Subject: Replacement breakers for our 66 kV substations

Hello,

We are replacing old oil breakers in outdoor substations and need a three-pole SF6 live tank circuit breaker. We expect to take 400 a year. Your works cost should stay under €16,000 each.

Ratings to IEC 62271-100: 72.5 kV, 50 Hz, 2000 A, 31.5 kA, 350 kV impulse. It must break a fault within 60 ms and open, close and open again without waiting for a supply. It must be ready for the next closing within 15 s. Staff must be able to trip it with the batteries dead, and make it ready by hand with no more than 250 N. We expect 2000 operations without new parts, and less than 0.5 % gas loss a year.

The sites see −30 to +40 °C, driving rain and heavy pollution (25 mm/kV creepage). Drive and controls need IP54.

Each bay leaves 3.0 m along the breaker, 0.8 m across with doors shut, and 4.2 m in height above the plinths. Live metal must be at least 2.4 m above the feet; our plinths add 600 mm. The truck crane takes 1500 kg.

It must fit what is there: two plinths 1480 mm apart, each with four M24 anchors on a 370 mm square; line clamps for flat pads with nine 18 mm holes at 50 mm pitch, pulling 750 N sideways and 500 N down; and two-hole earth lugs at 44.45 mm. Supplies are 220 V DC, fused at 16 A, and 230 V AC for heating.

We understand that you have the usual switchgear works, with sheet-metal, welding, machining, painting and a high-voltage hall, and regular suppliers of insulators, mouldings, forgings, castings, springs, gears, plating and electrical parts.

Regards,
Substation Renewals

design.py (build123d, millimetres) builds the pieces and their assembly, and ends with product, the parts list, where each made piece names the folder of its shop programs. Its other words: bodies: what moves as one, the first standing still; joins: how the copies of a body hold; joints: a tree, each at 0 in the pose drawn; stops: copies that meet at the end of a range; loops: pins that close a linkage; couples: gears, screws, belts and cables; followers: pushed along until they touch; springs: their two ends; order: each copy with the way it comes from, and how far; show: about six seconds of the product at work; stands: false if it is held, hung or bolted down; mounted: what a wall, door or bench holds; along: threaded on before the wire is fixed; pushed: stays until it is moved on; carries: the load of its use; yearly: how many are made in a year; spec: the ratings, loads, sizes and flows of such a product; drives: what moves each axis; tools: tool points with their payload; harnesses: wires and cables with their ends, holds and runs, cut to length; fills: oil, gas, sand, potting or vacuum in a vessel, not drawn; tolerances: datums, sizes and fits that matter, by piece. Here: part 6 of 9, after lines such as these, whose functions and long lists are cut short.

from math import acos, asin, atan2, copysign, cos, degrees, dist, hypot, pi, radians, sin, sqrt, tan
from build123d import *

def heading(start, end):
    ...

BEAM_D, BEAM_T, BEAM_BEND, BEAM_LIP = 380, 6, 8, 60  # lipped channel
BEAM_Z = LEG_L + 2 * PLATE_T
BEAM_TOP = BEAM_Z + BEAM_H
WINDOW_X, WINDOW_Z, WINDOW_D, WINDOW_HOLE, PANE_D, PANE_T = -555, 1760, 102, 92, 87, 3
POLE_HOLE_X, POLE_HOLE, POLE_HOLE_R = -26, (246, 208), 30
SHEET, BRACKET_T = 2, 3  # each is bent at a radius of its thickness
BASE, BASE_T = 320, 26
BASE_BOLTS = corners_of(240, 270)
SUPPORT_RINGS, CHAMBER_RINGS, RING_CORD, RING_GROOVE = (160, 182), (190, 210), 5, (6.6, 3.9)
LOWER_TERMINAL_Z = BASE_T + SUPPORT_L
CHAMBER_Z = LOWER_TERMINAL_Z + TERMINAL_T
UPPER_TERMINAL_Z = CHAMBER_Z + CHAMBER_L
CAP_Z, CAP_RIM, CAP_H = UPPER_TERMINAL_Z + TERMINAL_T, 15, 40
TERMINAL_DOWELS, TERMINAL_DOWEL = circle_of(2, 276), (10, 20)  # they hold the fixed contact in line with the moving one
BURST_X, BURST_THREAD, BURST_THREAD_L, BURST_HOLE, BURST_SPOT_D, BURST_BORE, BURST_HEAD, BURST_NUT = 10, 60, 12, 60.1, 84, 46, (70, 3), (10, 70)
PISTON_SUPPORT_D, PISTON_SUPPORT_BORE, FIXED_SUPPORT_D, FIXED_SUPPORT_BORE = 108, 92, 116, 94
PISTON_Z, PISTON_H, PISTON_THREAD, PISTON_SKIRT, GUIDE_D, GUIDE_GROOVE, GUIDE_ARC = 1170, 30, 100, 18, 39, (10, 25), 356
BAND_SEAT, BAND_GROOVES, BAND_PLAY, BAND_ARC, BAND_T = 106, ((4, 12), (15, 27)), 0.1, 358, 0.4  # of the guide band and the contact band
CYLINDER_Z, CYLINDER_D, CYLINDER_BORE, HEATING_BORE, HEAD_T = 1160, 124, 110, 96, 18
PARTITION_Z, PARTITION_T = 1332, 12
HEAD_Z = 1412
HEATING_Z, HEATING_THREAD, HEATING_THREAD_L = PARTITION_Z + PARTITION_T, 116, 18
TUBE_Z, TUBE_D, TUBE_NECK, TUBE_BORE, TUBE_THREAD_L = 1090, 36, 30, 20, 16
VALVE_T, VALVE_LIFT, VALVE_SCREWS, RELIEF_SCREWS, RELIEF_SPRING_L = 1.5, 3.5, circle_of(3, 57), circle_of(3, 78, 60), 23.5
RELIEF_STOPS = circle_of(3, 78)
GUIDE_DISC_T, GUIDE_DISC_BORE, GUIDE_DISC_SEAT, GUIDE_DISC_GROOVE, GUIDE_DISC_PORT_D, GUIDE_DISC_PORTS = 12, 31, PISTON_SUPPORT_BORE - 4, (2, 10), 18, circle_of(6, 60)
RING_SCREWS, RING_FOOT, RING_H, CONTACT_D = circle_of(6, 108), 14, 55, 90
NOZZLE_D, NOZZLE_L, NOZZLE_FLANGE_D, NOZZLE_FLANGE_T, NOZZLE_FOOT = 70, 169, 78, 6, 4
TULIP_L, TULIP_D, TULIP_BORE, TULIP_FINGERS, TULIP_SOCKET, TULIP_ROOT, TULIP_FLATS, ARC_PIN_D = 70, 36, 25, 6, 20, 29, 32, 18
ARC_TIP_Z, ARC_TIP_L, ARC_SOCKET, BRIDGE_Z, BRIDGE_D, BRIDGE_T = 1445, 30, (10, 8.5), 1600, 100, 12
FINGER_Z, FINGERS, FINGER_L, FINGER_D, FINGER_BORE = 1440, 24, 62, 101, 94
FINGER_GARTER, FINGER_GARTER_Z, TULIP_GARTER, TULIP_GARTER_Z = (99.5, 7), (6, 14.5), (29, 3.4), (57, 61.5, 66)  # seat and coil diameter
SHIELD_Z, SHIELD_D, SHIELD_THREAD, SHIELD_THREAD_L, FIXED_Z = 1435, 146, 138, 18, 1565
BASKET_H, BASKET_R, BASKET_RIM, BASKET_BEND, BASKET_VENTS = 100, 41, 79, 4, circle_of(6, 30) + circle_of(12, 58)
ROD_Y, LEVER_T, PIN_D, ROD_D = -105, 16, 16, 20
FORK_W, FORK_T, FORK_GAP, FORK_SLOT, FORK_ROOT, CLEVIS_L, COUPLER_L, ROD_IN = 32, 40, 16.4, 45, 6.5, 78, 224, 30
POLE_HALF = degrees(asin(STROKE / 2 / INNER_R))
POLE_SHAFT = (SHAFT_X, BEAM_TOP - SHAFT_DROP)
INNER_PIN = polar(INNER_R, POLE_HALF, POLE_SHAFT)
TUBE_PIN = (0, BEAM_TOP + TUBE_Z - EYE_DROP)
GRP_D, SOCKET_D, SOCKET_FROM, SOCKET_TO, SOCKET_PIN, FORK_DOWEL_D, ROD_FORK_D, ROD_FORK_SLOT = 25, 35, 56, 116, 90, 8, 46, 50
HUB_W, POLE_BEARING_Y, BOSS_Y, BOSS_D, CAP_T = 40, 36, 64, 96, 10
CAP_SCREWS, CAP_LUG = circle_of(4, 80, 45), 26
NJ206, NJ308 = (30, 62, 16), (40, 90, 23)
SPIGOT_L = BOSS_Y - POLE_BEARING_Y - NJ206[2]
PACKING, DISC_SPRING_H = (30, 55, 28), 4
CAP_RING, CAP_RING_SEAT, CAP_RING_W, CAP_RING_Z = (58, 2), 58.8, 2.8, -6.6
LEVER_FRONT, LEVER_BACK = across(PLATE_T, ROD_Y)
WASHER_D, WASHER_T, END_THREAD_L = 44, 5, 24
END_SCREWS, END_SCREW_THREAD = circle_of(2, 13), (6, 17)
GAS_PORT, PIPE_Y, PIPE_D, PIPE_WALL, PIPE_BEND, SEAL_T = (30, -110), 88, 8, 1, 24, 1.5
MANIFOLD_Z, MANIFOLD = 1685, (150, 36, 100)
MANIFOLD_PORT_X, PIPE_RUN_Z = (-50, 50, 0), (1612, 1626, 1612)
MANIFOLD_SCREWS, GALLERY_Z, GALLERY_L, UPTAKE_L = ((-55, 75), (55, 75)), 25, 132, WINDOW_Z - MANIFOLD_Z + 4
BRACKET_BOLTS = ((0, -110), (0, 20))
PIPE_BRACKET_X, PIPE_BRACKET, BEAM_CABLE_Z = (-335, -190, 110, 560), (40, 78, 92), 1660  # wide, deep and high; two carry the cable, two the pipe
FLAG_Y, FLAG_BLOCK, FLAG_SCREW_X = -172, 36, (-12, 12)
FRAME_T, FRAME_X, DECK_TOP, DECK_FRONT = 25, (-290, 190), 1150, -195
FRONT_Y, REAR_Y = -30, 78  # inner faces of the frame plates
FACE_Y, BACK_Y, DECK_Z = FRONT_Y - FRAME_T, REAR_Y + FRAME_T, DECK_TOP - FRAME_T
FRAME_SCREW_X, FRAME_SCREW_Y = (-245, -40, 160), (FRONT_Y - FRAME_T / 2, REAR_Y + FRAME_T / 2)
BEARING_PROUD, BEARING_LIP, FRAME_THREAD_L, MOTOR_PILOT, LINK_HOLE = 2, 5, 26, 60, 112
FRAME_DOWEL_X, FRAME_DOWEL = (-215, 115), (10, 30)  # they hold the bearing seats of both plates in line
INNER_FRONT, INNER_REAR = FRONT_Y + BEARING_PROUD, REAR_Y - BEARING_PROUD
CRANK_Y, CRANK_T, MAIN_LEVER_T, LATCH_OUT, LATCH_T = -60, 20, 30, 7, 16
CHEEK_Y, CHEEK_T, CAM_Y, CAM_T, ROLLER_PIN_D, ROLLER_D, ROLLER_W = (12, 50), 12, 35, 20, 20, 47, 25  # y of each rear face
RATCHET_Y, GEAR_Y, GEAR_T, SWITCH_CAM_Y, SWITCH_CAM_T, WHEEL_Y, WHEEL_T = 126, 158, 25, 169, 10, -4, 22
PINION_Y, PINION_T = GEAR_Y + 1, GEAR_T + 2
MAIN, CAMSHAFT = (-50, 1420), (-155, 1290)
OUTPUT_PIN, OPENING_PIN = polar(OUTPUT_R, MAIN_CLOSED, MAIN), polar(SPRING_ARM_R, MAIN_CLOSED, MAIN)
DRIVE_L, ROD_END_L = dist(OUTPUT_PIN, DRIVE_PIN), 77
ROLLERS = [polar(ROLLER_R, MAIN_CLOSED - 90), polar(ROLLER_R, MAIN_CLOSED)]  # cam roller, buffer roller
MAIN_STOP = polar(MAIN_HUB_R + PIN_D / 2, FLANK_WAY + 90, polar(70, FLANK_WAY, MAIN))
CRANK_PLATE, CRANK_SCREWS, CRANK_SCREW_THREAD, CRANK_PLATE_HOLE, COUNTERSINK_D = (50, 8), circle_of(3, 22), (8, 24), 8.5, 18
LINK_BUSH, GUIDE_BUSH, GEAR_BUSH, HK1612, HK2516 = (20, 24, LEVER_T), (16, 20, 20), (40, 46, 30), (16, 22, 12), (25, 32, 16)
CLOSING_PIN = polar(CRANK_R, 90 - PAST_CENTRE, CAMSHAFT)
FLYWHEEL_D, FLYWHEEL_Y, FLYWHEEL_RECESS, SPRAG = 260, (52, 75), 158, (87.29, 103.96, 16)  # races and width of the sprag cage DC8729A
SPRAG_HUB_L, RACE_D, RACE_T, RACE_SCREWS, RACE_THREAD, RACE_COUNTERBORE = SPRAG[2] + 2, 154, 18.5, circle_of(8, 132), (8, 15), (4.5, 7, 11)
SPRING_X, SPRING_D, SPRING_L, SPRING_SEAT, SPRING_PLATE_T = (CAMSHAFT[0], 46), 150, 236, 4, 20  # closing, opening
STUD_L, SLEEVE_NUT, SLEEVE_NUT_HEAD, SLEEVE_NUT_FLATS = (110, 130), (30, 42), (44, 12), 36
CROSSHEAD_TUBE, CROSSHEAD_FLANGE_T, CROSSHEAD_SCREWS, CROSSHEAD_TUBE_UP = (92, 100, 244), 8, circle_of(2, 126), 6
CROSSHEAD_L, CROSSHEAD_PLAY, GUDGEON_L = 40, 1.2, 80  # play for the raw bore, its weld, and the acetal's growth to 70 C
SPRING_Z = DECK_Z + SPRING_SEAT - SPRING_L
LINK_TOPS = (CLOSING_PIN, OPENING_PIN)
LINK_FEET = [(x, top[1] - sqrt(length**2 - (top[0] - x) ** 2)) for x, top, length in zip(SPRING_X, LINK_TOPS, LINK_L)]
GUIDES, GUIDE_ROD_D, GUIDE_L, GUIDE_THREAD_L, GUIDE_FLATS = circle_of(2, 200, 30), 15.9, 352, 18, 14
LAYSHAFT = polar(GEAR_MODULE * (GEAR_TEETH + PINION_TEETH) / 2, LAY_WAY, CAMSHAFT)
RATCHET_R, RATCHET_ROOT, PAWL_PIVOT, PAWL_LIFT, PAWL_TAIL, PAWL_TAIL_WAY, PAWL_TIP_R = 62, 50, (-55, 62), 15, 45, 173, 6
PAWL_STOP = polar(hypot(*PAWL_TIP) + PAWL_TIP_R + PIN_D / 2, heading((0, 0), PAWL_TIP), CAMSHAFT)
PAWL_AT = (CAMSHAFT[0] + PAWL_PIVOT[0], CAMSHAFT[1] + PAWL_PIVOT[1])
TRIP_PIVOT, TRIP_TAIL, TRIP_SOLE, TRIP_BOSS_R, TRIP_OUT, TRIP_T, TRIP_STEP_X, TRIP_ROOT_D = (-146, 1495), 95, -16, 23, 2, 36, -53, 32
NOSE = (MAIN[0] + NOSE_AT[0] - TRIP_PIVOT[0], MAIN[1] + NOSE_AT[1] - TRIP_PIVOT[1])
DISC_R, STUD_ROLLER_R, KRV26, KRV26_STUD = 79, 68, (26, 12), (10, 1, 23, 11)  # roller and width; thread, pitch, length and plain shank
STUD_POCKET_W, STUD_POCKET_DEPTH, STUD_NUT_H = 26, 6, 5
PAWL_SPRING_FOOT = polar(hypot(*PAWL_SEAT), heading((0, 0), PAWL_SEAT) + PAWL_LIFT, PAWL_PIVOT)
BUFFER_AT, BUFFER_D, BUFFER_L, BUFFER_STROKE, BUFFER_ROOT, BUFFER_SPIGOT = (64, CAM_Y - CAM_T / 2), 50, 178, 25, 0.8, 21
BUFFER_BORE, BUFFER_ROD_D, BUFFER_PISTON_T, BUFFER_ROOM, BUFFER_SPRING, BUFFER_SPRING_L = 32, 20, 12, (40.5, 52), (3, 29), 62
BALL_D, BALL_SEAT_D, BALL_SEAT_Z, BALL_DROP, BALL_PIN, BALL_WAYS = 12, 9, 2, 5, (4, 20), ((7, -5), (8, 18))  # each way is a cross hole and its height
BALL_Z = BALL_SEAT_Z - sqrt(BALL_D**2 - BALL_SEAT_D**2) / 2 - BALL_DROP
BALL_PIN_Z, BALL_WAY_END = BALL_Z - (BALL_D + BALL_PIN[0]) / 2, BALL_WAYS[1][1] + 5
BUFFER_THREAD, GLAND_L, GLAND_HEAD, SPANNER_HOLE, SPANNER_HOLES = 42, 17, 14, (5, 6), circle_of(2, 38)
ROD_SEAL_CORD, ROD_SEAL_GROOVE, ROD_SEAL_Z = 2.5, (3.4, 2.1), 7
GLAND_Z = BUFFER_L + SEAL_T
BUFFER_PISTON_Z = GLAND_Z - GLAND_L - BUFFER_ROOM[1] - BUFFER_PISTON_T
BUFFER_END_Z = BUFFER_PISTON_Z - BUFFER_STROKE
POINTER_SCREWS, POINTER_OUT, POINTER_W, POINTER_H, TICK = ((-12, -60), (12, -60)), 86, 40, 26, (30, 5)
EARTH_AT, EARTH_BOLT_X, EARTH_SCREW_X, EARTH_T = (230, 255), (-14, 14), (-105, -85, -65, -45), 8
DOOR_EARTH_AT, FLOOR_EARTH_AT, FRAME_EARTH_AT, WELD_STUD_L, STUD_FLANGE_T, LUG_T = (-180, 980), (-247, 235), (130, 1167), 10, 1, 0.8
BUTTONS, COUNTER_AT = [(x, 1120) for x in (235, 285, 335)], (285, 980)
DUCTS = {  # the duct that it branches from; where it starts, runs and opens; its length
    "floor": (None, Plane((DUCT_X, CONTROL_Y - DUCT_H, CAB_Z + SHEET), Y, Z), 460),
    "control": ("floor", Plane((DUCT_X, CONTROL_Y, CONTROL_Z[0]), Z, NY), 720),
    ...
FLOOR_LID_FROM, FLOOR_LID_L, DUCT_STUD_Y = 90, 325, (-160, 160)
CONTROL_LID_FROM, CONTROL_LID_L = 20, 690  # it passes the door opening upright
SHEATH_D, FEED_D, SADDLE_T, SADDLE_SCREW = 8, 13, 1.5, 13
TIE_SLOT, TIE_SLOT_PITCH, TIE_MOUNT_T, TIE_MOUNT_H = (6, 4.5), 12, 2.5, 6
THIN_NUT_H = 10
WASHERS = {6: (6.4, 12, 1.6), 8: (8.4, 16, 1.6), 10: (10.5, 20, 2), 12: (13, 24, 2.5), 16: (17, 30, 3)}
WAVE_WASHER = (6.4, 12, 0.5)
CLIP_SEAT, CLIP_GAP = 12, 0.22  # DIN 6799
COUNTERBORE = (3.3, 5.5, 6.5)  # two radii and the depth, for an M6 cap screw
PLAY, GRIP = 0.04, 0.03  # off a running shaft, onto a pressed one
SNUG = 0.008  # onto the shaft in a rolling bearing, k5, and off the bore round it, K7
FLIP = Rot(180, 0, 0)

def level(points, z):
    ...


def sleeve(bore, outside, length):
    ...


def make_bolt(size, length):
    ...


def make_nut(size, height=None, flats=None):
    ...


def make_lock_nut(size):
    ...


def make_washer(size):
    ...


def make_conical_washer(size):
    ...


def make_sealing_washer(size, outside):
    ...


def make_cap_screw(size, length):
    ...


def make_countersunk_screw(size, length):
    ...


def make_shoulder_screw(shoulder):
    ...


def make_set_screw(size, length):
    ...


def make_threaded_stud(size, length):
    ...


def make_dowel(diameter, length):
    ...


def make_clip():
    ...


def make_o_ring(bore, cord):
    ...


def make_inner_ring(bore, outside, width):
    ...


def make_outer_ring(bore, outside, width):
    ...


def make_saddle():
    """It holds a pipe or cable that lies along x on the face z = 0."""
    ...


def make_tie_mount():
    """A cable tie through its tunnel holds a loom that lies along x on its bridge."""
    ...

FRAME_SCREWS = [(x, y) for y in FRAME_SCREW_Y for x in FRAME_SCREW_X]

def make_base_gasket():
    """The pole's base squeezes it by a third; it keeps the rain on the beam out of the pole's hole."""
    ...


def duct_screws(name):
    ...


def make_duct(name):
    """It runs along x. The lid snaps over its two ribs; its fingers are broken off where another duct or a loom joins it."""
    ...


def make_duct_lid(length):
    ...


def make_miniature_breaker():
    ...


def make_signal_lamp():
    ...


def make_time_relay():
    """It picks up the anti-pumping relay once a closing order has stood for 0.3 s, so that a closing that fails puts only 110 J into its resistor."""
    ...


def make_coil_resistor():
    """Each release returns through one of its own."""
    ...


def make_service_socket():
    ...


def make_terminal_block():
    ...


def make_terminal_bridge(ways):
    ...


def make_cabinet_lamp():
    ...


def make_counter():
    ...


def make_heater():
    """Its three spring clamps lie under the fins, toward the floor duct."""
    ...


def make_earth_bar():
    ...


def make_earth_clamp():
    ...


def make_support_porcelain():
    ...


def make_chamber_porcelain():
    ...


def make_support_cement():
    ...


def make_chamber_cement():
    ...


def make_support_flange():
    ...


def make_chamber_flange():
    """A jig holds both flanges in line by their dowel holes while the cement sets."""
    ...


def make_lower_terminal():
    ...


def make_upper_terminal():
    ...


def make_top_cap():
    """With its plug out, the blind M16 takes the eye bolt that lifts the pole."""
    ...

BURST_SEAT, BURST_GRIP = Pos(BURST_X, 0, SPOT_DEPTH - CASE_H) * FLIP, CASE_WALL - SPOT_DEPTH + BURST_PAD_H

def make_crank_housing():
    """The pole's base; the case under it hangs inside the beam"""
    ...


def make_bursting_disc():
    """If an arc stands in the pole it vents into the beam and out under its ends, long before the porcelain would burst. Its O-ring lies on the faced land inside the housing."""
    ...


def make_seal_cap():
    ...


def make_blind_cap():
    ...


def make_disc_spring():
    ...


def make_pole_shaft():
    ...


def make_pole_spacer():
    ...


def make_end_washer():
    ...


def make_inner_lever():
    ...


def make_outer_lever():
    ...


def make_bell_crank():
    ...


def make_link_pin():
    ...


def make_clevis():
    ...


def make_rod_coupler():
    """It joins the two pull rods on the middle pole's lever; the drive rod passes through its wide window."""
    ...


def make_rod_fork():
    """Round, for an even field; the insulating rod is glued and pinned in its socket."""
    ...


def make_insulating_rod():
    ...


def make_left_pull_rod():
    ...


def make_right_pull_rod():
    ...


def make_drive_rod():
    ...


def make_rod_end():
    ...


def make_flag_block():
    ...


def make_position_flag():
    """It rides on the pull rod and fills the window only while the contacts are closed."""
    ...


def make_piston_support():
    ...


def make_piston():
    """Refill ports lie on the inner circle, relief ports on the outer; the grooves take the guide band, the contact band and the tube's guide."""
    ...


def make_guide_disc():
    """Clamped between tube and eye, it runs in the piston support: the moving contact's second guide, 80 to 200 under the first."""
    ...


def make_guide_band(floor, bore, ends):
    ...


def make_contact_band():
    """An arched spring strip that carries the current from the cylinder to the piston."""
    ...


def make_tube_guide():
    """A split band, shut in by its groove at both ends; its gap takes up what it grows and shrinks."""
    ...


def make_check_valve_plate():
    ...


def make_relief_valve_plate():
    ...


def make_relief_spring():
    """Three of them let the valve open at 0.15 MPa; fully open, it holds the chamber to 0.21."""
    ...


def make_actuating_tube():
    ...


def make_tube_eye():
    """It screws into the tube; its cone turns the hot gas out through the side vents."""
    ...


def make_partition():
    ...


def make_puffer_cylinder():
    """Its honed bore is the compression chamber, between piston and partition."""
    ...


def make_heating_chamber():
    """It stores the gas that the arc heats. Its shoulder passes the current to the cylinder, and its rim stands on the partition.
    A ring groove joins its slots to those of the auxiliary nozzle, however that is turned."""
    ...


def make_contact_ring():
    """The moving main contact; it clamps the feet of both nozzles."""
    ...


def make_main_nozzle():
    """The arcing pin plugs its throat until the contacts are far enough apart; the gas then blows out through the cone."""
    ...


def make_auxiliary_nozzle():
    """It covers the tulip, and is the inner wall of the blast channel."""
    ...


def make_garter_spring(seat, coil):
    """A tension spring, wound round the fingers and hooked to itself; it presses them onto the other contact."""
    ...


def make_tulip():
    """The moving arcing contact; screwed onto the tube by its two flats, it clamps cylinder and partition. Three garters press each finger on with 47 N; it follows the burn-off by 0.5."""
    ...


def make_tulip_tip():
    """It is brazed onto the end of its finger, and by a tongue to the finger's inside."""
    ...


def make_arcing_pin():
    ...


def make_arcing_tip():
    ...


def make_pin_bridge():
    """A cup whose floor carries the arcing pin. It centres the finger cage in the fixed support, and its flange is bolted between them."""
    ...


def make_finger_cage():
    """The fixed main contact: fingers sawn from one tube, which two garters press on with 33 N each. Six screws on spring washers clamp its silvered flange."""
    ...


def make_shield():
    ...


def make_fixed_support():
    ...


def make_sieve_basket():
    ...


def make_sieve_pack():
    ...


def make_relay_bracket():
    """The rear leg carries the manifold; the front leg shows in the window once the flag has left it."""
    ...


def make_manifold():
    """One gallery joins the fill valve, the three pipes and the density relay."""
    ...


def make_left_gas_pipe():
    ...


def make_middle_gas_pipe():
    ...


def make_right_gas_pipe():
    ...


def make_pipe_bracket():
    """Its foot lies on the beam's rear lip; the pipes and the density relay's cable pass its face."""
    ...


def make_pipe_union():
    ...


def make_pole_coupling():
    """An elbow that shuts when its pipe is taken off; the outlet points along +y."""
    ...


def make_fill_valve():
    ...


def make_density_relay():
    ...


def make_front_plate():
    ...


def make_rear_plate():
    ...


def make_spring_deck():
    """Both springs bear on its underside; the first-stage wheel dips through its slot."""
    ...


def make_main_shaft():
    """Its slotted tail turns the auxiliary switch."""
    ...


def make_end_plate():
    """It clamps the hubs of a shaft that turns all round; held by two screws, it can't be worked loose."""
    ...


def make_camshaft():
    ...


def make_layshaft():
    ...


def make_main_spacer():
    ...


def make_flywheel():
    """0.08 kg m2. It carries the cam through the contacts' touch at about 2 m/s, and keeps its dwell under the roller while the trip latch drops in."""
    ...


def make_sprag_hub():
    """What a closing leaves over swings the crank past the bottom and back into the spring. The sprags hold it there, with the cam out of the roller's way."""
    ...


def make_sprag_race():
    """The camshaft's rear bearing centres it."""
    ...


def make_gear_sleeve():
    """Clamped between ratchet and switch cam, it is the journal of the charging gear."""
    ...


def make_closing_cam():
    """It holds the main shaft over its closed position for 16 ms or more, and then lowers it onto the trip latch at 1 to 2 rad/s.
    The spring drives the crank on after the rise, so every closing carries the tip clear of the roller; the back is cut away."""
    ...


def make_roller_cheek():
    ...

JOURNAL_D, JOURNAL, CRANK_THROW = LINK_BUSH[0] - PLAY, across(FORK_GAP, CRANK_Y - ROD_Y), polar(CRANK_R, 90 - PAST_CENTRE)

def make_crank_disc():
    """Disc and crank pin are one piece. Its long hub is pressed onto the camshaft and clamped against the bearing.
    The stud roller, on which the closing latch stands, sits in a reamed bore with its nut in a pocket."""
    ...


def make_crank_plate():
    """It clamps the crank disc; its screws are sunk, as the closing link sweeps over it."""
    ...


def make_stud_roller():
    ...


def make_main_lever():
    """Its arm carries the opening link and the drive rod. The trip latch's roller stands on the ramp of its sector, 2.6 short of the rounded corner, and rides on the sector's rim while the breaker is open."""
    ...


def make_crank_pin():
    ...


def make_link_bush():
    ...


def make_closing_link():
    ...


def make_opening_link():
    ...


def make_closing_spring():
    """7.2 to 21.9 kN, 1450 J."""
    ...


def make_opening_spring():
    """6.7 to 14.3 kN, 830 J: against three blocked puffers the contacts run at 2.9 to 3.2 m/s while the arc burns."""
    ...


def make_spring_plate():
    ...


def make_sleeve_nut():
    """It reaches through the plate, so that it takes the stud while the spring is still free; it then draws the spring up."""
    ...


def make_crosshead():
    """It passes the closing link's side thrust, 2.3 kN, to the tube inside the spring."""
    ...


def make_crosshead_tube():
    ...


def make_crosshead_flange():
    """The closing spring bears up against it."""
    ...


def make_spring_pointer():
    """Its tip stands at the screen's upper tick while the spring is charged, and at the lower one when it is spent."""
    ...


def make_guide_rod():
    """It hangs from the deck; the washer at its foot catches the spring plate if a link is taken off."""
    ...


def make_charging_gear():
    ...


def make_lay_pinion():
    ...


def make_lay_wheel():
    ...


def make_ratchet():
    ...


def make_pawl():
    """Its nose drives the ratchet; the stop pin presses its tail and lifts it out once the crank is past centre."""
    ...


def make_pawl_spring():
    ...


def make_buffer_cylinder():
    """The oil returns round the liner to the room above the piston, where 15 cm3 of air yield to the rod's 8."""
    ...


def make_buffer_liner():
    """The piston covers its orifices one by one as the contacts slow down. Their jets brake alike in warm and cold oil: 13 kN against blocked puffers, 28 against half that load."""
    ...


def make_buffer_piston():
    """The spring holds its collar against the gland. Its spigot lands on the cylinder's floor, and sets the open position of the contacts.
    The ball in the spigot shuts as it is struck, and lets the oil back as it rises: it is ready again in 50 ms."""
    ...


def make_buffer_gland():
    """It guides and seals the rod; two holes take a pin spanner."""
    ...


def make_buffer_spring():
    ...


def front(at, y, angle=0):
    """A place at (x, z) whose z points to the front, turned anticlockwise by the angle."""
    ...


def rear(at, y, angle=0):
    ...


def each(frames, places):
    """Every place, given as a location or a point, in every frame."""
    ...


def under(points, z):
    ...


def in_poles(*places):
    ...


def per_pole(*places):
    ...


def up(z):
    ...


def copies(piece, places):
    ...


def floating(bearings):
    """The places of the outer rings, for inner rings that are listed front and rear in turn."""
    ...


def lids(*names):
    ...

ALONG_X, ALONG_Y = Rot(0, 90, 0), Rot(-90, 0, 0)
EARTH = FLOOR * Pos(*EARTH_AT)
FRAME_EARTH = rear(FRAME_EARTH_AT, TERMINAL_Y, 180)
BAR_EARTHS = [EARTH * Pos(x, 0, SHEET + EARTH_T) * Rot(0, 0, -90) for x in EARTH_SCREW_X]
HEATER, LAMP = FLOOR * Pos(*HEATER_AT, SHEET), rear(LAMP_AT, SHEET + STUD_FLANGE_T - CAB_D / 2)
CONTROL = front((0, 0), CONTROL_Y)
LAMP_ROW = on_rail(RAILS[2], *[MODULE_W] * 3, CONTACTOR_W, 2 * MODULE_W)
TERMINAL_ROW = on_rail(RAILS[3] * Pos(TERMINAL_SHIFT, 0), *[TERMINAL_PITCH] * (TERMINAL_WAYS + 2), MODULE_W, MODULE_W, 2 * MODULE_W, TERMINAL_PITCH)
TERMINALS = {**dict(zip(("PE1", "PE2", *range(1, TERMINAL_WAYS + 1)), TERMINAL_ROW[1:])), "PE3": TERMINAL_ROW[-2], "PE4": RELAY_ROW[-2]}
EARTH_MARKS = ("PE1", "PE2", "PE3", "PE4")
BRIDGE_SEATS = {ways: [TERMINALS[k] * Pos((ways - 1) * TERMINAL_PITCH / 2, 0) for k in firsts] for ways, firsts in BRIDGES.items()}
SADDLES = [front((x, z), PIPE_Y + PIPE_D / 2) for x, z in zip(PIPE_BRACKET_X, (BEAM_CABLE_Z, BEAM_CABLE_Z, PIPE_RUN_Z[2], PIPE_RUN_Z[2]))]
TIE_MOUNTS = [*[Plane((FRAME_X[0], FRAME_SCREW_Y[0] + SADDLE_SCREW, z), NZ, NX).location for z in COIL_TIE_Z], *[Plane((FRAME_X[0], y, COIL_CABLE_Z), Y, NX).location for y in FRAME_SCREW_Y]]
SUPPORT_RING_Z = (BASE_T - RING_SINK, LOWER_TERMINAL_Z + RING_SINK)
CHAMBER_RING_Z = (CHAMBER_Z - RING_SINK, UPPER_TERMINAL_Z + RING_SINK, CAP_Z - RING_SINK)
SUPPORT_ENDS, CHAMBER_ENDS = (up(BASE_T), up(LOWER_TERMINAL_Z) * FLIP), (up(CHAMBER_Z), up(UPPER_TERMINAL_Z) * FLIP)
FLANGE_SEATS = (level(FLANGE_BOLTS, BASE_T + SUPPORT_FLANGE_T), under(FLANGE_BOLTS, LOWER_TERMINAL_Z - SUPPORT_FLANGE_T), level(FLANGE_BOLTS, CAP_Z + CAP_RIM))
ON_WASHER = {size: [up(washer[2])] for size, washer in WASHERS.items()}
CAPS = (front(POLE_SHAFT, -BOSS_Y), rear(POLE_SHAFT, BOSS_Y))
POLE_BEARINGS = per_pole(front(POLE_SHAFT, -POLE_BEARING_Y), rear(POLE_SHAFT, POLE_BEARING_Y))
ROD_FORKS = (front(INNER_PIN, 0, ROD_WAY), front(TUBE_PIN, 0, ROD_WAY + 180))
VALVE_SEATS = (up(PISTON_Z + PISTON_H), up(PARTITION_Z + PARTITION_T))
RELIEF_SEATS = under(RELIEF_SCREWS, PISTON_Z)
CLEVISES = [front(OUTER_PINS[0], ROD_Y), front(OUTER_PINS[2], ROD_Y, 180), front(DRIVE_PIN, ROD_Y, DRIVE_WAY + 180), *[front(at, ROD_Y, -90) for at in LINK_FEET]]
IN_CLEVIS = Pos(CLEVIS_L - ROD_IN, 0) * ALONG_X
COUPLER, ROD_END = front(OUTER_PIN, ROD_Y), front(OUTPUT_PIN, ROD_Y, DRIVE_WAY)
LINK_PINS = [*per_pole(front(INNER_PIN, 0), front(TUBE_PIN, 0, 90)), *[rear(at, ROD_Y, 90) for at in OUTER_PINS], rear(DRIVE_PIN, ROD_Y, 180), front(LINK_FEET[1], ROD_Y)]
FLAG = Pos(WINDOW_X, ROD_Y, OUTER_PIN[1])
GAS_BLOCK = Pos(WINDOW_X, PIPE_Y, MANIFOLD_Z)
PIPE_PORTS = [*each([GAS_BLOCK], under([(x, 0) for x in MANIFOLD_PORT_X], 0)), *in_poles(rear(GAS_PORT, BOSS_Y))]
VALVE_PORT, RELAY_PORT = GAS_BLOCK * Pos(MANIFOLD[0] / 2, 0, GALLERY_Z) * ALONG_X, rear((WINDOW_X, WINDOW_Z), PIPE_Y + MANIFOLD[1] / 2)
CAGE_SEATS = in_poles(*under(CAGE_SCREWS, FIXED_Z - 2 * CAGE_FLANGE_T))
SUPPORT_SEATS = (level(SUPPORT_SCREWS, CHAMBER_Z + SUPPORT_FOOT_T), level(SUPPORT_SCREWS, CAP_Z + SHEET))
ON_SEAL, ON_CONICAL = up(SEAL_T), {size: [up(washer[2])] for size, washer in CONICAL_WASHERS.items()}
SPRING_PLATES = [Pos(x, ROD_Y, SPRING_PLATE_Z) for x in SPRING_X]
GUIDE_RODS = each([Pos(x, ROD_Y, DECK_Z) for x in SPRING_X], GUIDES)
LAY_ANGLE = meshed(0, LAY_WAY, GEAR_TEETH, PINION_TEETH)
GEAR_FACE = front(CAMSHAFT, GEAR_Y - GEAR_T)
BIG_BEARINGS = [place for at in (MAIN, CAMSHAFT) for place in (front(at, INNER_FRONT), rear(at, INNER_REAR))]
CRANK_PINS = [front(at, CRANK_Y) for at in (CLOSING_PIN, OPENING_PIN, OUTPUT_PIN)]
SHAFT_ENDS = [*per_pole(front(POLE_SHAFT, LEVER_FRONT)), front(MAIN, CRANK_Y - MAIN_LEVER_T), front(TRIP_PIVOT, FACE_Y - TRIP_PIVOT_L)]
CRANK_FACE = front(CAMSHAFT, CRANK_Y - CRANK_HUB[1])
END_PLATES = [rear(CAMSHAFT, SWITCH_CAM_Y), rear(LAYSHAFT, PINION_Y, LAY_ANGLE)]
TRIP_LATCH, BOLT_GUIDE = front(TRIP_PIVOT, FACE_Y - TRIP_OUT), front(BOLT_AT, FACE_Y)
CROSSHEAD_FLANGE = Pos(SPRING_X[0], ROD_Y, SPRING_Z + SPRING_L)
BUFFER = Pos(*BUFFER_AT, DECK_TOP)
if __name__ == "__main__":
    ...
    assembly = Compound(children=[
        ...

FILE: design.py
        CONTROL * Pos(*COUNTER_AT) * make_counter(),  # Counter-1
        LAMP_ROW[1] * make_signal_lamp(),  # Closed lamp-1
        LAMP_ROW[2] * make_signal_lamp(),  # Open lamp-1
        LAMP_ROW[3] * make_signal_lamp(),  # Charged lamp-1
        LAMP_ROW[4] * make_service_socket(),  # Service socket-1
        LAMP_ROW[5] * make_miniature_breaker(),  # Residual current breaker-1
        *copies(make_terminal_block(), [TERMINALS[mark] for mark in EARTH_MARKS]),  # Earth terminal
        *copies(make_terminal_block(), TERMINAL_ROW[3:-5]),  # Terminal block
        *copies(make_coil_resistor(), TERMINAL_ROW[-5:-3]),  # Coil resistor
        TERMINAL_ROW[-3] * make_time_relay(),  # Time relay-1
        *copies(make_terminal_bridge(5), BRIDGE_SEATS[5]),  # Terminal bridge
        *copies(make_terminal_bridge(2), BRIDGE_SEATS[2]),  # Short terminal bridge
        DUCTS["floor"][1] * make_duct("floor"),  # Floor duct-1
        DUCTS["control"][1] * make_duct("control"),  # Control duct-1
        *copies(make_duct("upper"), [DUCTS[name][1] for name in ("upper", "middle", "lower")]),  # Relay duct
        DUCTS["button"][1] * make_duct("button"),  # Button duct-1
        DUCTS["corner"][1] * make_duct("corner"),  # Corner duct-1
        DUCTS["terminal"][1] * make_duct("terminal"),  # Terminal duct-1
        DUCTS["switch"][1] * make_duct("switch"),  # Switch duct-1
        *copies(make_cap_screw(5, 8), [screw for name in DUCTS if name != "floor" for screw in duct_screws(name)]),  # Duct screw
        *copies(make_duct_lid(FLOOR_LID_L), each(lids("floor"), [(FLOOR_LID_FROM, 0)])),  # Floor duct lid
        *copies(make_duct_lid(CONTROL_LID_L), each(lids("control"), [(CONTROL_LID_FROM, 0)])),  # Control duct lid
        *copies(make_duct_lid(DUCTS["upper"][2]), lids("upper", "middle", "lower")),  # Short duct lid
        *copies(make_duct_lid(DUCTS["corner"][2]), lids("corner")),  # Corner duct lid
        *copies(make_duct_lid(DUCTS["button"][2]), lids("button")),  # Button duct lid
        *copies(make_duct_lid(DUCTS["terminal"][2]), lids("terminal")),  # Terminal duct lid
        *copies(make_duct_lid(DUCTS["switch"][2]), lids("switch")),  # Switch duct lid
        *copies(make_saddle(), SADDLES),  # Saddle clip
        *copies(make_cap_screw(5, 8), each(SADDLES, [(0, SADDLE_SCREW, SADDLE_T)])),  # Saddle screw
        *copies(make_tie_mount(), TIE_MOUNTS),  # Tie mount
        *copies(make_cap_screw(5, 8), each(TIE_MOUNTS, [(0, SADDLE_SCREW, TIE_MOUNT_T)])),  # Tie mount screw
        HEATER * make_heater(),  # Heater-1
        LAMP * make_cabinet_lamp(),  # Cabinet lamp-1
        EARTH * up(SHEET) * make_earth_bar(),  # Earth bar-1
        *copies(make_earth_clamp(), each([EARTH], [up(-EARTH_T), up(-2 * EARTH_T)])),  # Earth clamp
        *copies(make_bolt(10, 55), each([EARTH], under([(x, 0) for x in EARTH_BOLT_X], -2 * EARTH_T))),  # Earth bolt
        *copies(make_washer(10), each([EARTH], [(x, 0, SHEET + EARTH_T) for x in EARTH_BOLT_X])),  # Earth washer
        *copies(make_nut(10), each([EARTH], [(x, 0, SHEET + EARTH_T + WASHERS[10][2]) for x in EARTH_BOLT_X])),  # Earth nut
        *copies(make_cap_screw(6, 8), each([*BAR_EARTHS, FRAME_EARTH], [up(LUG_T)])),  # Earth screw

        *copies(make_crank_housing(), in_poles(up(0))),  # Crank housing
        *copies(make_base_gasket(), in_poles((POLE_HOLE_X, 0))),  # Base gasket
        *copies(make_bursting_disc(), in_poles(BURST_SEAT)),  # Bursting disc
        *copies(make_nut(BURST_THREAD, *BURST_NUT), in_poles(BURST_SEAT)),  # Bursting disc nut
        *copies(make_washer(16), in_poles(*level(BASE_BOLTS, BASE_T))),  # Base washer
        *copies(make_bolt(16, 55), each(in_poles(*level(BASE_BOLTS, BASE_T)), ON_WASHER[16])),  # Base bolt
        *copies(make_nut(16), in_poles(*under(BASE_BOLTS, -BEAM_T))),  # Base nut
        *copies(make_support_porcelain(), in_poles(up(BASE_T))),  # Support porcelain
        *copies(make_support_flange(), in_poles(*SUPPORT_ENDS)),  # Support flange
        *copies(make_support_cement(), in_poles(*SUPPORT_ENDS)),  # Support cement
        *copies(make_lower_terminal(), in_poles(up(LOWER_TERMINAL_Z))),  # Lower terminal
        *copies(make_chamber_porcelain(), in_poles(up(CHAMBER_Z))),  # Chamber porcelain
        *copies(make_chamber_flange(), in_poles(*CHAMBER_ENDS)),  # Chamber flange
        *copies(make_chamber_cement(), in_poles(*CHAMBER_ENDS)),  # Chamber cement
        *copies(make_dowel(*TERMINAL_DOWEL), in_poles(*each(CHAMBER_ENDS, level(TERMINAL_DOWELS, -TERMINAL_DOWEL[1] / 2)))),  # Terminal dowel
        *copies(make_upper_terminal(), in_poles(up(UPPER_TERMINAL_Z) * Rot(0, 0, 180))),  # Upper terminal
        *copies(make_top_cap(), in_poles(up(CAP_Z))),  # Top cap
        *copies(make_washer(16), in_poles(up(CAP_Z + CAP_H))),  # Plug seal
        *copies(make_bolt(16, 20), in_poles(up(CAP_Z + CAP_H + WASHERS[16][2]))),  # Cap plug
        *copies(make_washer(12), in_poles(*[seat for seats in FLANGE_SEATS for seat in seats])),  # Flange washer
        *copies(make_bolt(12, 40), each(in_poles(*FLANGE_SEATS[0]), ON_WASHER[12])),  # Foot flange bolt
        *copies(make_bolt(12, 65), each(in_poles(*FLANGE_SEATS[1]), ON_WASHER[12])),  # Middle flange bolt
        *copies(make_bolt(12, 60), each(in_poles(*FLANGE_SEATS[2]), ON_WASHER[12])),  # Top flange bolt
        *copies(make_o_ring(SUPPORT_RINGS[0], RING_CORD), in_poles(*map(up, SUPPORT_RING_Z))),  # Inner support O-ring
        *copies(make_o_ring(SUPPORT_RINGS[1], RING_CORD), in_poles(*map(up, SUPPORT_RING_Z))),  # Outer support O-ring
        *copies(make_o_ring(CHAMBER_RINGS[0], RING_CORD), in_poles(*map(up, CHAMBER_RING_Z))),  # Inner chamber O-ring
        *copies(make_o_ring(CHAMBER_RINGS[1], RING_CORD), in_poles(*map(up, CHAMBER_RING_Z))),  # Outer chamber O-ring

        *copies(make_pole_shaft(), per_pole(front(POLE_SHAFT, 0, POLE_HALF))),  # Pole shaft
        *copies(make_inner_lever(), per_pole(front(POLE_SHAFT, 0, POLE_HALF))),  # Inner lever
        *copies(make_pole_spacer(), per_pole(front(POLE_SHAFT, -HUB_W / 2), rear(POLE_SHAFT, HUB_W / 2))),  # Pole spacer
        *copies(make_inner_ring(*NJ206), POLE_BEARINGS),  # Pole bearing inner
        *copies(make_outer_ring(*NJ206), floating(POLE_BEARINGS)),  # Pole bearing outer
        *copies(make_disc_spring(), per_pole(CAPS[0] * up(-SPIGOT_L))),  # Disc spring
        *copies(sleeve(*PACKING), per_pole(CAPS[0] * up(DISC_SPRING_H - SPIGOT_L))),  # Shaft packing
        *copies(make_seal_cap(), per_pole(CAPS[0])),  # Seal cap
        *copies(make_blind_cap(), per_pole(CAPS[1])),  # Blind cap
        *copies(make_o_ring(*CAP_RING), per_pole(*each(CAPS, [up(CAP_RING_Z)]))),  # Cap O-ring
        *copies(make_cap_screw(8, 25), per_pole(*each(CAPS, level(CAP_SCREWS, CAP_T)))),  # Bearing cap screw
        *copies(make_rod_fork(), per_pole(*ROD_FORKS)),  # Rod fork
        *copies(make_insulating_rod(), per_pole(ROD_FORKS[0] * Pos(dist(INNER_PIN, TUBE_PIN) / 2, 0) * ALONG_X)),  # Insulating rod
        *copies(make_dowel(FORK_DOWEL_D, SOCKET_D), per_pole(*each(ROD_FORKS, [(SOCKET_PIN, 0, -SOCKET_D / 2)]))),  # Fork dowel

        *copies(make_piston_support(), in_poles(up(CHAMBER_Z))),  # Piston support
        *copies(make_conical_washer(8), in_poles(*SUPPORT_SEATS[0], *SUPPORT_SEATS[1])),  # Support washer
        *copies(make_cap_screw(8, 35), each(in_poles(*SUPPORT_SEATS[0]), ON_CONICAL[8])),  # Piston support screw
        *copies(make_piston(), in_poles(up(PISTON_Z))),  # Piston
        *copies(make_tube_guide(), in_poles(up(PISTON_Z + GUIDE_GROOVE[0]))),  # Tube guide
        *copies(make_guide_band(BAND_SEAT, CYLINDER_BORE, BAND_GROOVES[0]), in_poles(up(PISTON_Z + BAND_GROOVES[0][0]))),  # Guide band
        *copies(make_contact_band(), in_poles(up(PISTON_Z + BAND_GROOVES[1][0]))),  # Contact band
        *copies(make_check_valve_plate(), in_poles(*VALVE_SEATS)),  # Check valve plate
        *copies(make_shoulder_screw(VALVE_T + VALVE_LIFT), in_poles(*each(VALVE_SEATS, VALVE_SCREWS))),  # Valve screw
        *copies(make_relief_valve_plate(), in_poles(up(PISTON_Z - VALVE_T))),  # Relief valve plate
        *copies(make_relief_spring(), in_poles(*each(RELIEF_SEATS, [up(VALVE_T)]))),  # Relief spring
        *copies(make_shoulder_screw(VALVE_T + RELIEF_SPRING_L), in_poles(*RELIEF_SEATS)),  # Relief screw
        *copies(make_shoulder_screw(VALVE_T + VALVE_LIFT), in_poles(*under(RELIEF_STOPS, PISTON_Z))),  # Relief stop screw
        *copies(make_actuating_tube(), in_poles(up(TUBE_Z))),  # Actuating tube
        *copies(make_tube_eye(), in_poles(up(TUBE_Z))),  # Tube eye
        *copies(make_guide_disc(), in_poles(up(TUBE_Z))),  # Guide disc
        *copies(make_guide_band(GUIDE_DISC_SEAT, PISTON_SUPPORT_BORE, GUIDE_DISC_GROOVE), in_poles(up(TUBE_Z + GUIDE_DISC_GROOVE[0]))),  # Disc band
        *copies(make_partition(), in_poles(up(PARTITION_Z))),  # Partition
        *copies(make_puffer_cylinder(), in_poles(up(CYLINDER_Z))),  # Puffer cylinder
        *copies(make_heating_chamber(), in_poles(up(HEATING_Z))),  # Heating chamber
        *copies(make_tulip(), in_poles(up(HEAD_Z))),  # Tulip
        *copies(make_tulip_tip(), in_poles(*[up(HEAD_Z + TULIP_L) * Rot(0, 0, 360 * k / TULIP_FINGERS) for k in range(TULIP_FINGERS)])),  # Tulip tip
        *copies(make_garter_spring(*TULIP_GARTER), in_poles(*[up(HEAD_Z + z) for z in TULIP_GARTER_Z])),  # Tulip garter
        *copies(make_auxiliary_nozzle(), in_poles(up(HEAD_Z))),  # Auxiliary nozzle
        *copies(make_main_nozzle(), in_poles(up(HEAD_Z + NOZZLE_FOOT))),  # Main nozzle
        *copies(make_contact_ring(), in_poles(up(HEAD_Z))),  # Contact ring
        *copies(make_cap_screw(6, 20), in_poles(*level(RING_SCREWS, HEAD_Z + RING_FOOT - COUNTERBORE[2]))),  # Contact ring screw
        *copies(make_fixed_support(), in_poles(up(FIXED_Z))),  # Fixed support
        *copies(make_cap_screw(8, 40), each(in_poles(*SUPPORT_SEATS[1]), ON_CONICAL[8])),  # Fixed support screw
        *copies(make_pin_bridge(), in_poles(up(FIXED_Z))),  # Pin bridge
        *copies(make_arcing_pin(), in_poles(up(ARC_TIP_Z + ARC_TIP_L))),  # Arcing pin
        *copies(make_arcing_tip(), in_poles(up(ARC_TIP_Z))),  # Arcing tip
        *copies(make_conical_washer(12), in_poles(up(BRIDGE_Z + BRIDGE_T))),  # Arcing pin washer
        *copies(make_nut(12), each(in_poles(up(BRIDGE_Z + BRIDGE_T)), ON_CONICAL[12])),  # Arcing pin nut
        *copies(make_finger_cage(), in_poles(up(FINGER_Z))),  # Finger cage
        *copies(make_conical_washer(6), CAGE_SEATS),  # Cage washer
        *copies(make_cap_screw(6, 35), each(CAGE_SEATS, ON_CONICAL[6])),  # Cage screw
        *copies(make_garter_spring(*FINGER_GARTER), in_poles(*[up(FINGER_Z + z) for z in FINGER_GARTER_Z])),  # Finger garter
        *copies(make_shield(), in_poles(up(SHIELD_Z))),  # Shield
        *copies(make_sieve_basket(), in_poles(up(CAP_Z))),  # Sieve basket
        *copies(make_sieve_pack(), in_poles(up(CAP_Z - BASKET_H + SHEET))),  # Sieve pack

        *copies(make_outer_lever(), per_pole(front(POLE_SHAFT, LEVER_BACK, POLE_HALF))[::2]),  # Outer lever
        front(POLE_SHAFT, LEVER_BACK, POLE_HALF) * make_bell_crank(),  # Bell crank-1
        *copies(make_end_washer(), SHAFT_ENDS),  # End washer
        *copies(make_conical_washer(10), each(SHAFT_ENDS, [up(WASHER_T)])),  # End lock washer
        *copies(make_bolt(10, 25), each(each(SHAFT_ENDS, [up(WASHER_T)]), ON_CONICAL[10])),  # End bolt
        *copies(make_clevis(), CLEVISES),  # Clevis
        COUPLER * make_rod_coupler(),  # Rod coupler-1
        CLEVISES[0] * IN_CLEVIS * make_left_pull_rod(),  # Left pull rod-1
        CLEVISES[1] * IN_CLEVIS * make_right_pull_rod(),  # Right pull rod-1
        CLEVISES[2] * IN_CLEVIS * make_drive_rod(),  # Drive rod-1
        ROD_END * make_rod_end(),  # Rod end-1
        *copies(make_nut(20, THIN_NUT_H), [*each([*CLEVISES, COUPLER * Rot(0, 0, 180)], [Pos(CLEVIS_L, 0) * ALONG_X]), COUPLER * Pos(COUPLER_L, 0) * ALONG_X]),  # Rod locknut
        ROD_END * Pos(ROD_END_L, 0) * ALONG_X * make_nut(20, THIN_NUT_H),  # Rod end locknut-1
        *copies(make_link_pin(), LINK_PINS),  # Link pin
        *copies(make_clip(), each(LINK_PINS, [up(FORK_T / 2 + CLIP_GAP)])),  # Link clip
        FLAG * make_flag_block(),  # Flag block-1
        FLAG * up(FLAG_BLOCK / 2) * make_position_flag(),  # Position flag-1
        *copies(make_cap_screw(5, 8), each([FLAG], [(x, 0, FLAG_BLOCK / 2 + SHEET) for x in FLAG_SCREW_X])),  # Flag screw
        FLAG * up(-ROD_D / 2 - 8) * FLIP * make_set_screw(6, 8),  # Flag set screw-1

        Pos(WINDOW_X, 0, BEAM_TOP - BEAM_T) * make_relay_bracket(),  # Relay bracket-1
        *copies(make_bolt(8, 20), each([Pos(WINDOW_X, 0, BEAM_TOP)], BRACKET_BOLTS)),  # Bracket bolt
        *copies(make_nut(8), each([Pos(WINDOW_X, 0, BEAM_TOP)], under(BRACKET_BOLTS, -BEAM_T - BRACKET_T))),  # Bracket nut
        GAS_BLOCK * make_manifold(),  # Manifold-1
        *copies(make_bolt(8, 16), each([GAS_BLOCK], [front(at, -MANIFOLD[1] / 2 - BRACKET_T) for at in MANIFOLD_SCREWS])),  # Manifold bolt
        *copies(make_sealing_washer(12, 17), PIPE_PORTS),  # Port seal
        *copies(make_sealing_washer(20, 26), [VALVE_PORT, RELAY_PORT]),  # Fitting seal
        *copies(make_pipe_union(), each(PIPE_PORTS[:3], [ON_SEAL])),  # Pipe union
        VALVE_PORT * ON_SEAL * make_fill_valve(),  # Fill valve-1
        RELAY_PORT * ON_SEAL * make_density_relay(),  # Density relay-1
        *copies(make_pole_coupling(), each(PIPE_PORTS[3:], [ON_SEAL])),  # Pole coupling
        Pos(WINDOW_X + MANIFOLD_PORT_X[0], PIPE_Y, PIPE_RUN_Z[0]) * make_left_gas_pipe(),  # Left gas pipe-1
        Pos(WINDOW_X + MANIFOLD_PORT_X[1], PIPE_Y, PIPE_RUN_Z[1]) * make_middle_gas_pipe(),  # Middle gas pipe-1
        Pos(WINDOW_X + MANIFOLD_PORT_X[2], PIPE_Y, PIPE_RUN_Z[2]) * make_right_gas_pipe(),  # Right gas pipe-1
        *copies(make_pipe_bracket(), [Pos(x, PIPE_Y + PIPE_D / 2, BEAM_Z + BEAM_T) for x in PIPE_BRACKET_X]),  # Pipe bracket

        front((0, 0), FRONT_Y) * make_front_plate(),  # Front plate-1
        front((0, 0), BACK_Y) * make_rear_plate(),  # Rear plate-1
        up(DECK_Z) * make_spring_deck(),  # Spring deck-1
        *copies(make_dowel(*FRAME_DOWEL), [Pos(x, y, DECK_TOP - FRAME_DOWEL[1] / 2) for x in FRAME_DOWEL_X for y in FRAME_SCREW_Y]),  # Frame dowel
        *copies(make_sealing_washer(12, 19), each([up(BEAM_Z)], FRAME_SCREWS)),  # Frame screw seal
        *copies(make_cap_screw(12, 45), each([up(BEAM_Z + SEAL_T)], FRAME_SCREWS)),  # Frame screw
        *copies(make_cap_screw(12, 45), under([*FRAME_SCREWS, BUFFER_AT], DECK_Z)),  # Deck screw
        *copies(make_inner_ring(*NJ308), BIG_BEARINGS),  # Main bearing inner
        *copies(make_outer_ring(*NJ308), floating(BIG_BEARINGS)),  # Main bearing outer
        front(MAIN, 0) * make_main_shaft(),  # Main shaft-1
        *copies(make_roller_cheek(), [front(MAIN, y) for y in CHEEK_Y]),  # Roller cheek
        *copies(make_main_spacer(), [rear(MAIN, y) for y in CHEEK_Y]),  # Main spacer
        *copies(sleeve(ROLLER_PIN_D, ROLLER_D, ROLLER_W), [*each([front(MAIN, CAM_Y + (ROLLER_W - CAM_T) / 2)], ROLLERS), TRIP_LATCH * Pos(*NOSE, (TRIP_T - ROLLER_W) / 2)]),  # Roller
        *copies(make_dowel(ROLLER_PIN_D, 50), each([front(MAIN, CHEEK_Y[1])], ROLLERS)),  # Roller pin
        front(MAIN, CRANK_Y) * make_main_lever(),  # Main lever-1
        front(CAMSHAFT, 0) * make_camshaft(),  # Camshaft-1

        front(CAMSHAFT, CAM_Y) * make_closing_cam(),  # Closing cam-1
        rear(CAMSHAFT, CAM_Y) * make_flywheel(),  # Flywheel-1
        rear(CAMSHAFT, INNER_REAR - SPRAG_HUB_L) * make_sprag_hub(),  # Sprag hub-1
        front(CAMSHAFT, INNER_REAR) * sleeve(SPRAG[0] + PLAY, SPRAG[1] + SNUG, SPRAG[2]),  # Sprag cage-1
        front(CAMSHAFT, REAR_Y) * make_sprag_race(),  # Sprag race-1
        *copies(make_cap_screw(8, 20), each([front(CAMSHAFT, REAR_Y)], level(RACE_SCREWS, RACE_T - RACE_COUNTERBORE[2]))),  # Race screw
        front(CAMSHAFT, CRANK_Y) * make_crank_disc(),  # Crank disc-1
        front(CAMSHAFT, CRANK_Y - CRANK_T) * Pos(-STUD_ROLLER_R, 0) * make_stud_roller(),  # Stud roller-1
        rear(CAMSHAFT, CRANK_Y - STUD_POCKET_DEPTH) * Pos(-STUD_ROLLER_R, 0) * make_nut(KRV26_STUD[0], STUD_NUT_H),  # Stud roller nut-1
        CRANK_FACE * make_crank_plate(),  # Crank plate-1
        *copies(make_countersunk_screw(8, 30), each([CRANK_FACE], level(CRANK_SCREWS, CRANK_PLATE[1] - PLAY))),  # Crank plate screw
        *copies(make_crank_pin(), CRANK_PINS[1:]),  # Crank pin
        *copies(make_washer(16), each(CRANK_PINS, [up(JOURNAL[1])])),  # Crank washer
        *copies(make_lock_nut(16), each(each(CRANK_PINS, [up(JOURNAL[1])]), ON_WASHER[16])),  # Crank nut
        front(CLOSING_PIN, LEVER_BACK, heading(CLOSING_PIN, LINK_FEET[0])) * make_closing_link(),  # Closing link-1
        front(OPENING_PIN, LEVER_BACK, heading(OPENING_PIN, LINK_FEET[1])) * make_opening_link(),  # Opening link-1
        *copies(make_link_bush(), [front(at, ROD_Y + LEVER_T / 2) for at in LINK_TOPS]),  # Link bush
        CLEVISES[3] * IN_CLEVIS * FLIP * make_threaded_stud(ROD_D, STUD_L[0]),  # Closing stud-1
        CLEVISES[4] * IN_CLEVIS * FLIP * make_threaded_stud(ROD_D, STUD_L[1]),  # Opening stud-1
        Pos(SPRING_X[0], ROD_Y, LINK_FEET[0][1]) * make_crosshead(),  # Crosshead-1
        front(LINK_FEET[0], ROD_Y + GUDGEON_L / 2) * make_dowel(PIN_D - PLAY / 2, GUDGEON_L),  # Gudgeon pin-1
        CROSSHEAD_FLANGE * make_crosshead_flange(),  # Crosshead flange-1
        CROSSHEAD_FLANGE * up(CROSSHEAD_FLANGE_T + CROSSHEAD_TUBE_UP - CROSSHEAD_TUBE[2]) * make_crosshead_tube(),  # Crosshead tube-1
        *copies(make_cap_screw(6, 20), each([Pos(SPRING_X[0], ROD_Y, DECK_TOP)], CROSSHEAD_SCREWS)),  # Crosshead screw
        *copies(make_spring_plate(), SPRING_PLATES),  # Spring plate
        *copies(make_sleeve_nut(), SPRING_PLATES),  # Sleeve nut
        *copies(make_nut(20, THIN_NUT_H), each(SPRING_PLATES, [up(-SLEEVE_NUT_HEAD[1]) * FLIP])),  # Plate locknut
        *copies(sleeve(*GUIDE_BUSH), each(SPRING_PLATES, GUIDES)),  # Guide bush
        *copies(make_guide_rod(), GUIDE_RODS),  # Guide rod
        *copies(make_washer(12), each(GUIDE_RODS, [up(-GUIDE_L) * FLIP])),  # Guide washer
        *copies(make_nut(12), each(each(GUIDE_RODS, [up(-GUIDE_L) * FLIP]), ON_WASHER[12])),  # Guide nut
        Pos(SPRING_X[0], ROD_Y, SPRING_Z) * make_closing_spring(),  # Closing spring-1
        Pos(SPRING_X[1], ROD_Y, SPRING_Z) * make_opening_spring(),  # Opening spring-1
        *copies(make_spring_pointer(), SPRING_PLATES),  # Spring pointer
        *copies(make_cap_screw(5, 10), each(SPRING_PLATES, under(POINTER_SCREWS, -SHEET))),  # Pointer screw
        BUFFER * make_buffer_cylinder(),  # Buffer cylinder-1
        BUFFER * up(BUFFER_END_Z) * make_buffer_liner(),  # Buffer liner-1
        BUFFER * up(BUFFER_PISTON_Z - BUFFER_SPRING_L) * make_buffer_spring(),  # Buffer spring-1
        BUFFER * up(BUFFER_PISTON_Z) * make_buffer_piston(),  # Buffer piston-1
        BUFFER * up(BUFFER_PISTON_Z + BALL_Z) * Sphere(BALL_D / 2),  # Buffer ball-1
        BUFFER * Pos(-BALL_PIN[1] / 2, 0, BUFFER_PISTON_Z + BALL_PIN_Z) * ALONG_X * make_dowel(*BALL_PIN),  # Ball pin-1
        BUFFER * up(BUFFER_L) * make_sealing_washer(BUFFER_THREAD, 49),  # Gland seal-1
        BUFFER * up(GLAND_Z) * make_buffer_gland(),  # Buffer gland-1
        BUFFER * up(GLAND_Z + ROD_SEAL_Z) * make_o_ring(BUFFER_ROD_D, ROD_SEAL_CORD),  # Buffer O-ring-1

        front(CAMSHAFT, RATCHET_Y) * make_ratchet(),  # Ratchet-1
        rear(CAMSHAFT, RATCHET_Y) * make_gear_sleeve(),  # Gear sleeve-1
        front(CAMSHAFT, GEAR_Y) * make_charging_gear(),  # Charging gear-1
        front(CAMSHAFT, GEAR_Y) * sleeve(*GEAR_BUSH),  # Gear bush-1
        front(PAWL_AT, RATCHET_Y, PAWL_LIFT) * make_pawl(),  # Pawl-1
        GEAR_FACE * Pos(*PAWL_SPRING_FOOT, LATCH_OUT + LATCH_T / 2) * Rot(0, 0, PAWL_LIFT) * ALONG_Y * make_pawl_spring(),  # Pawl spring-1
        *copies(make_dowel(PIN_D, 45), [rear(MAIN_STOP, FACE_Y - LATCH_OUT - LATCH_T), front(PAWL_STOP, RATCHET_Y)]),  # Stop pin
        front(LAYSHAFT, 0, LAY_ANGLE) * make_layshaft(),  # Layshaft-1
        front(LAYSHAFT, PINION_Y, LAY_ANGLE) * make_lay_pinion(),  # Lay pinion-1
        front(LAYSHAFT, WHEEL_Y, LAY_ANGLE) * make_lay_wheel(),  # Lay wheel-1
        front(LAYSHAFT, WHEEL_Y - WHEEL_T) * sleeve(30.1, 40, BEARING_PROUD),  # Lay shim-1
        *copies(make_end_plate(), END_PLATES),  # End plate
        *copies(sleeve(*WAVE_WASHER), each(END_PLATES, level(END_SCREWS, WASHER_T))),  # End plate washer
        *copies(make_cap_screw(6, 20), each(END_PLATES, level(END_SCREWS, WASHER_T + WAVE_WASHER[2]))),  # End plate screw
        front(LAYSHAFT, INNER_FRONT) * make_inner_ring(*NJ206),  # Backstop inner-1
        front(LAYSHAFT, INNER_FRONT) * make_outer_ring(*NJ206),  # Backstop outer-1
        rear(LAYSHAFT, INNER_REAR) * make_inner_ring(*NJ206),  # Lay bearing inner-1
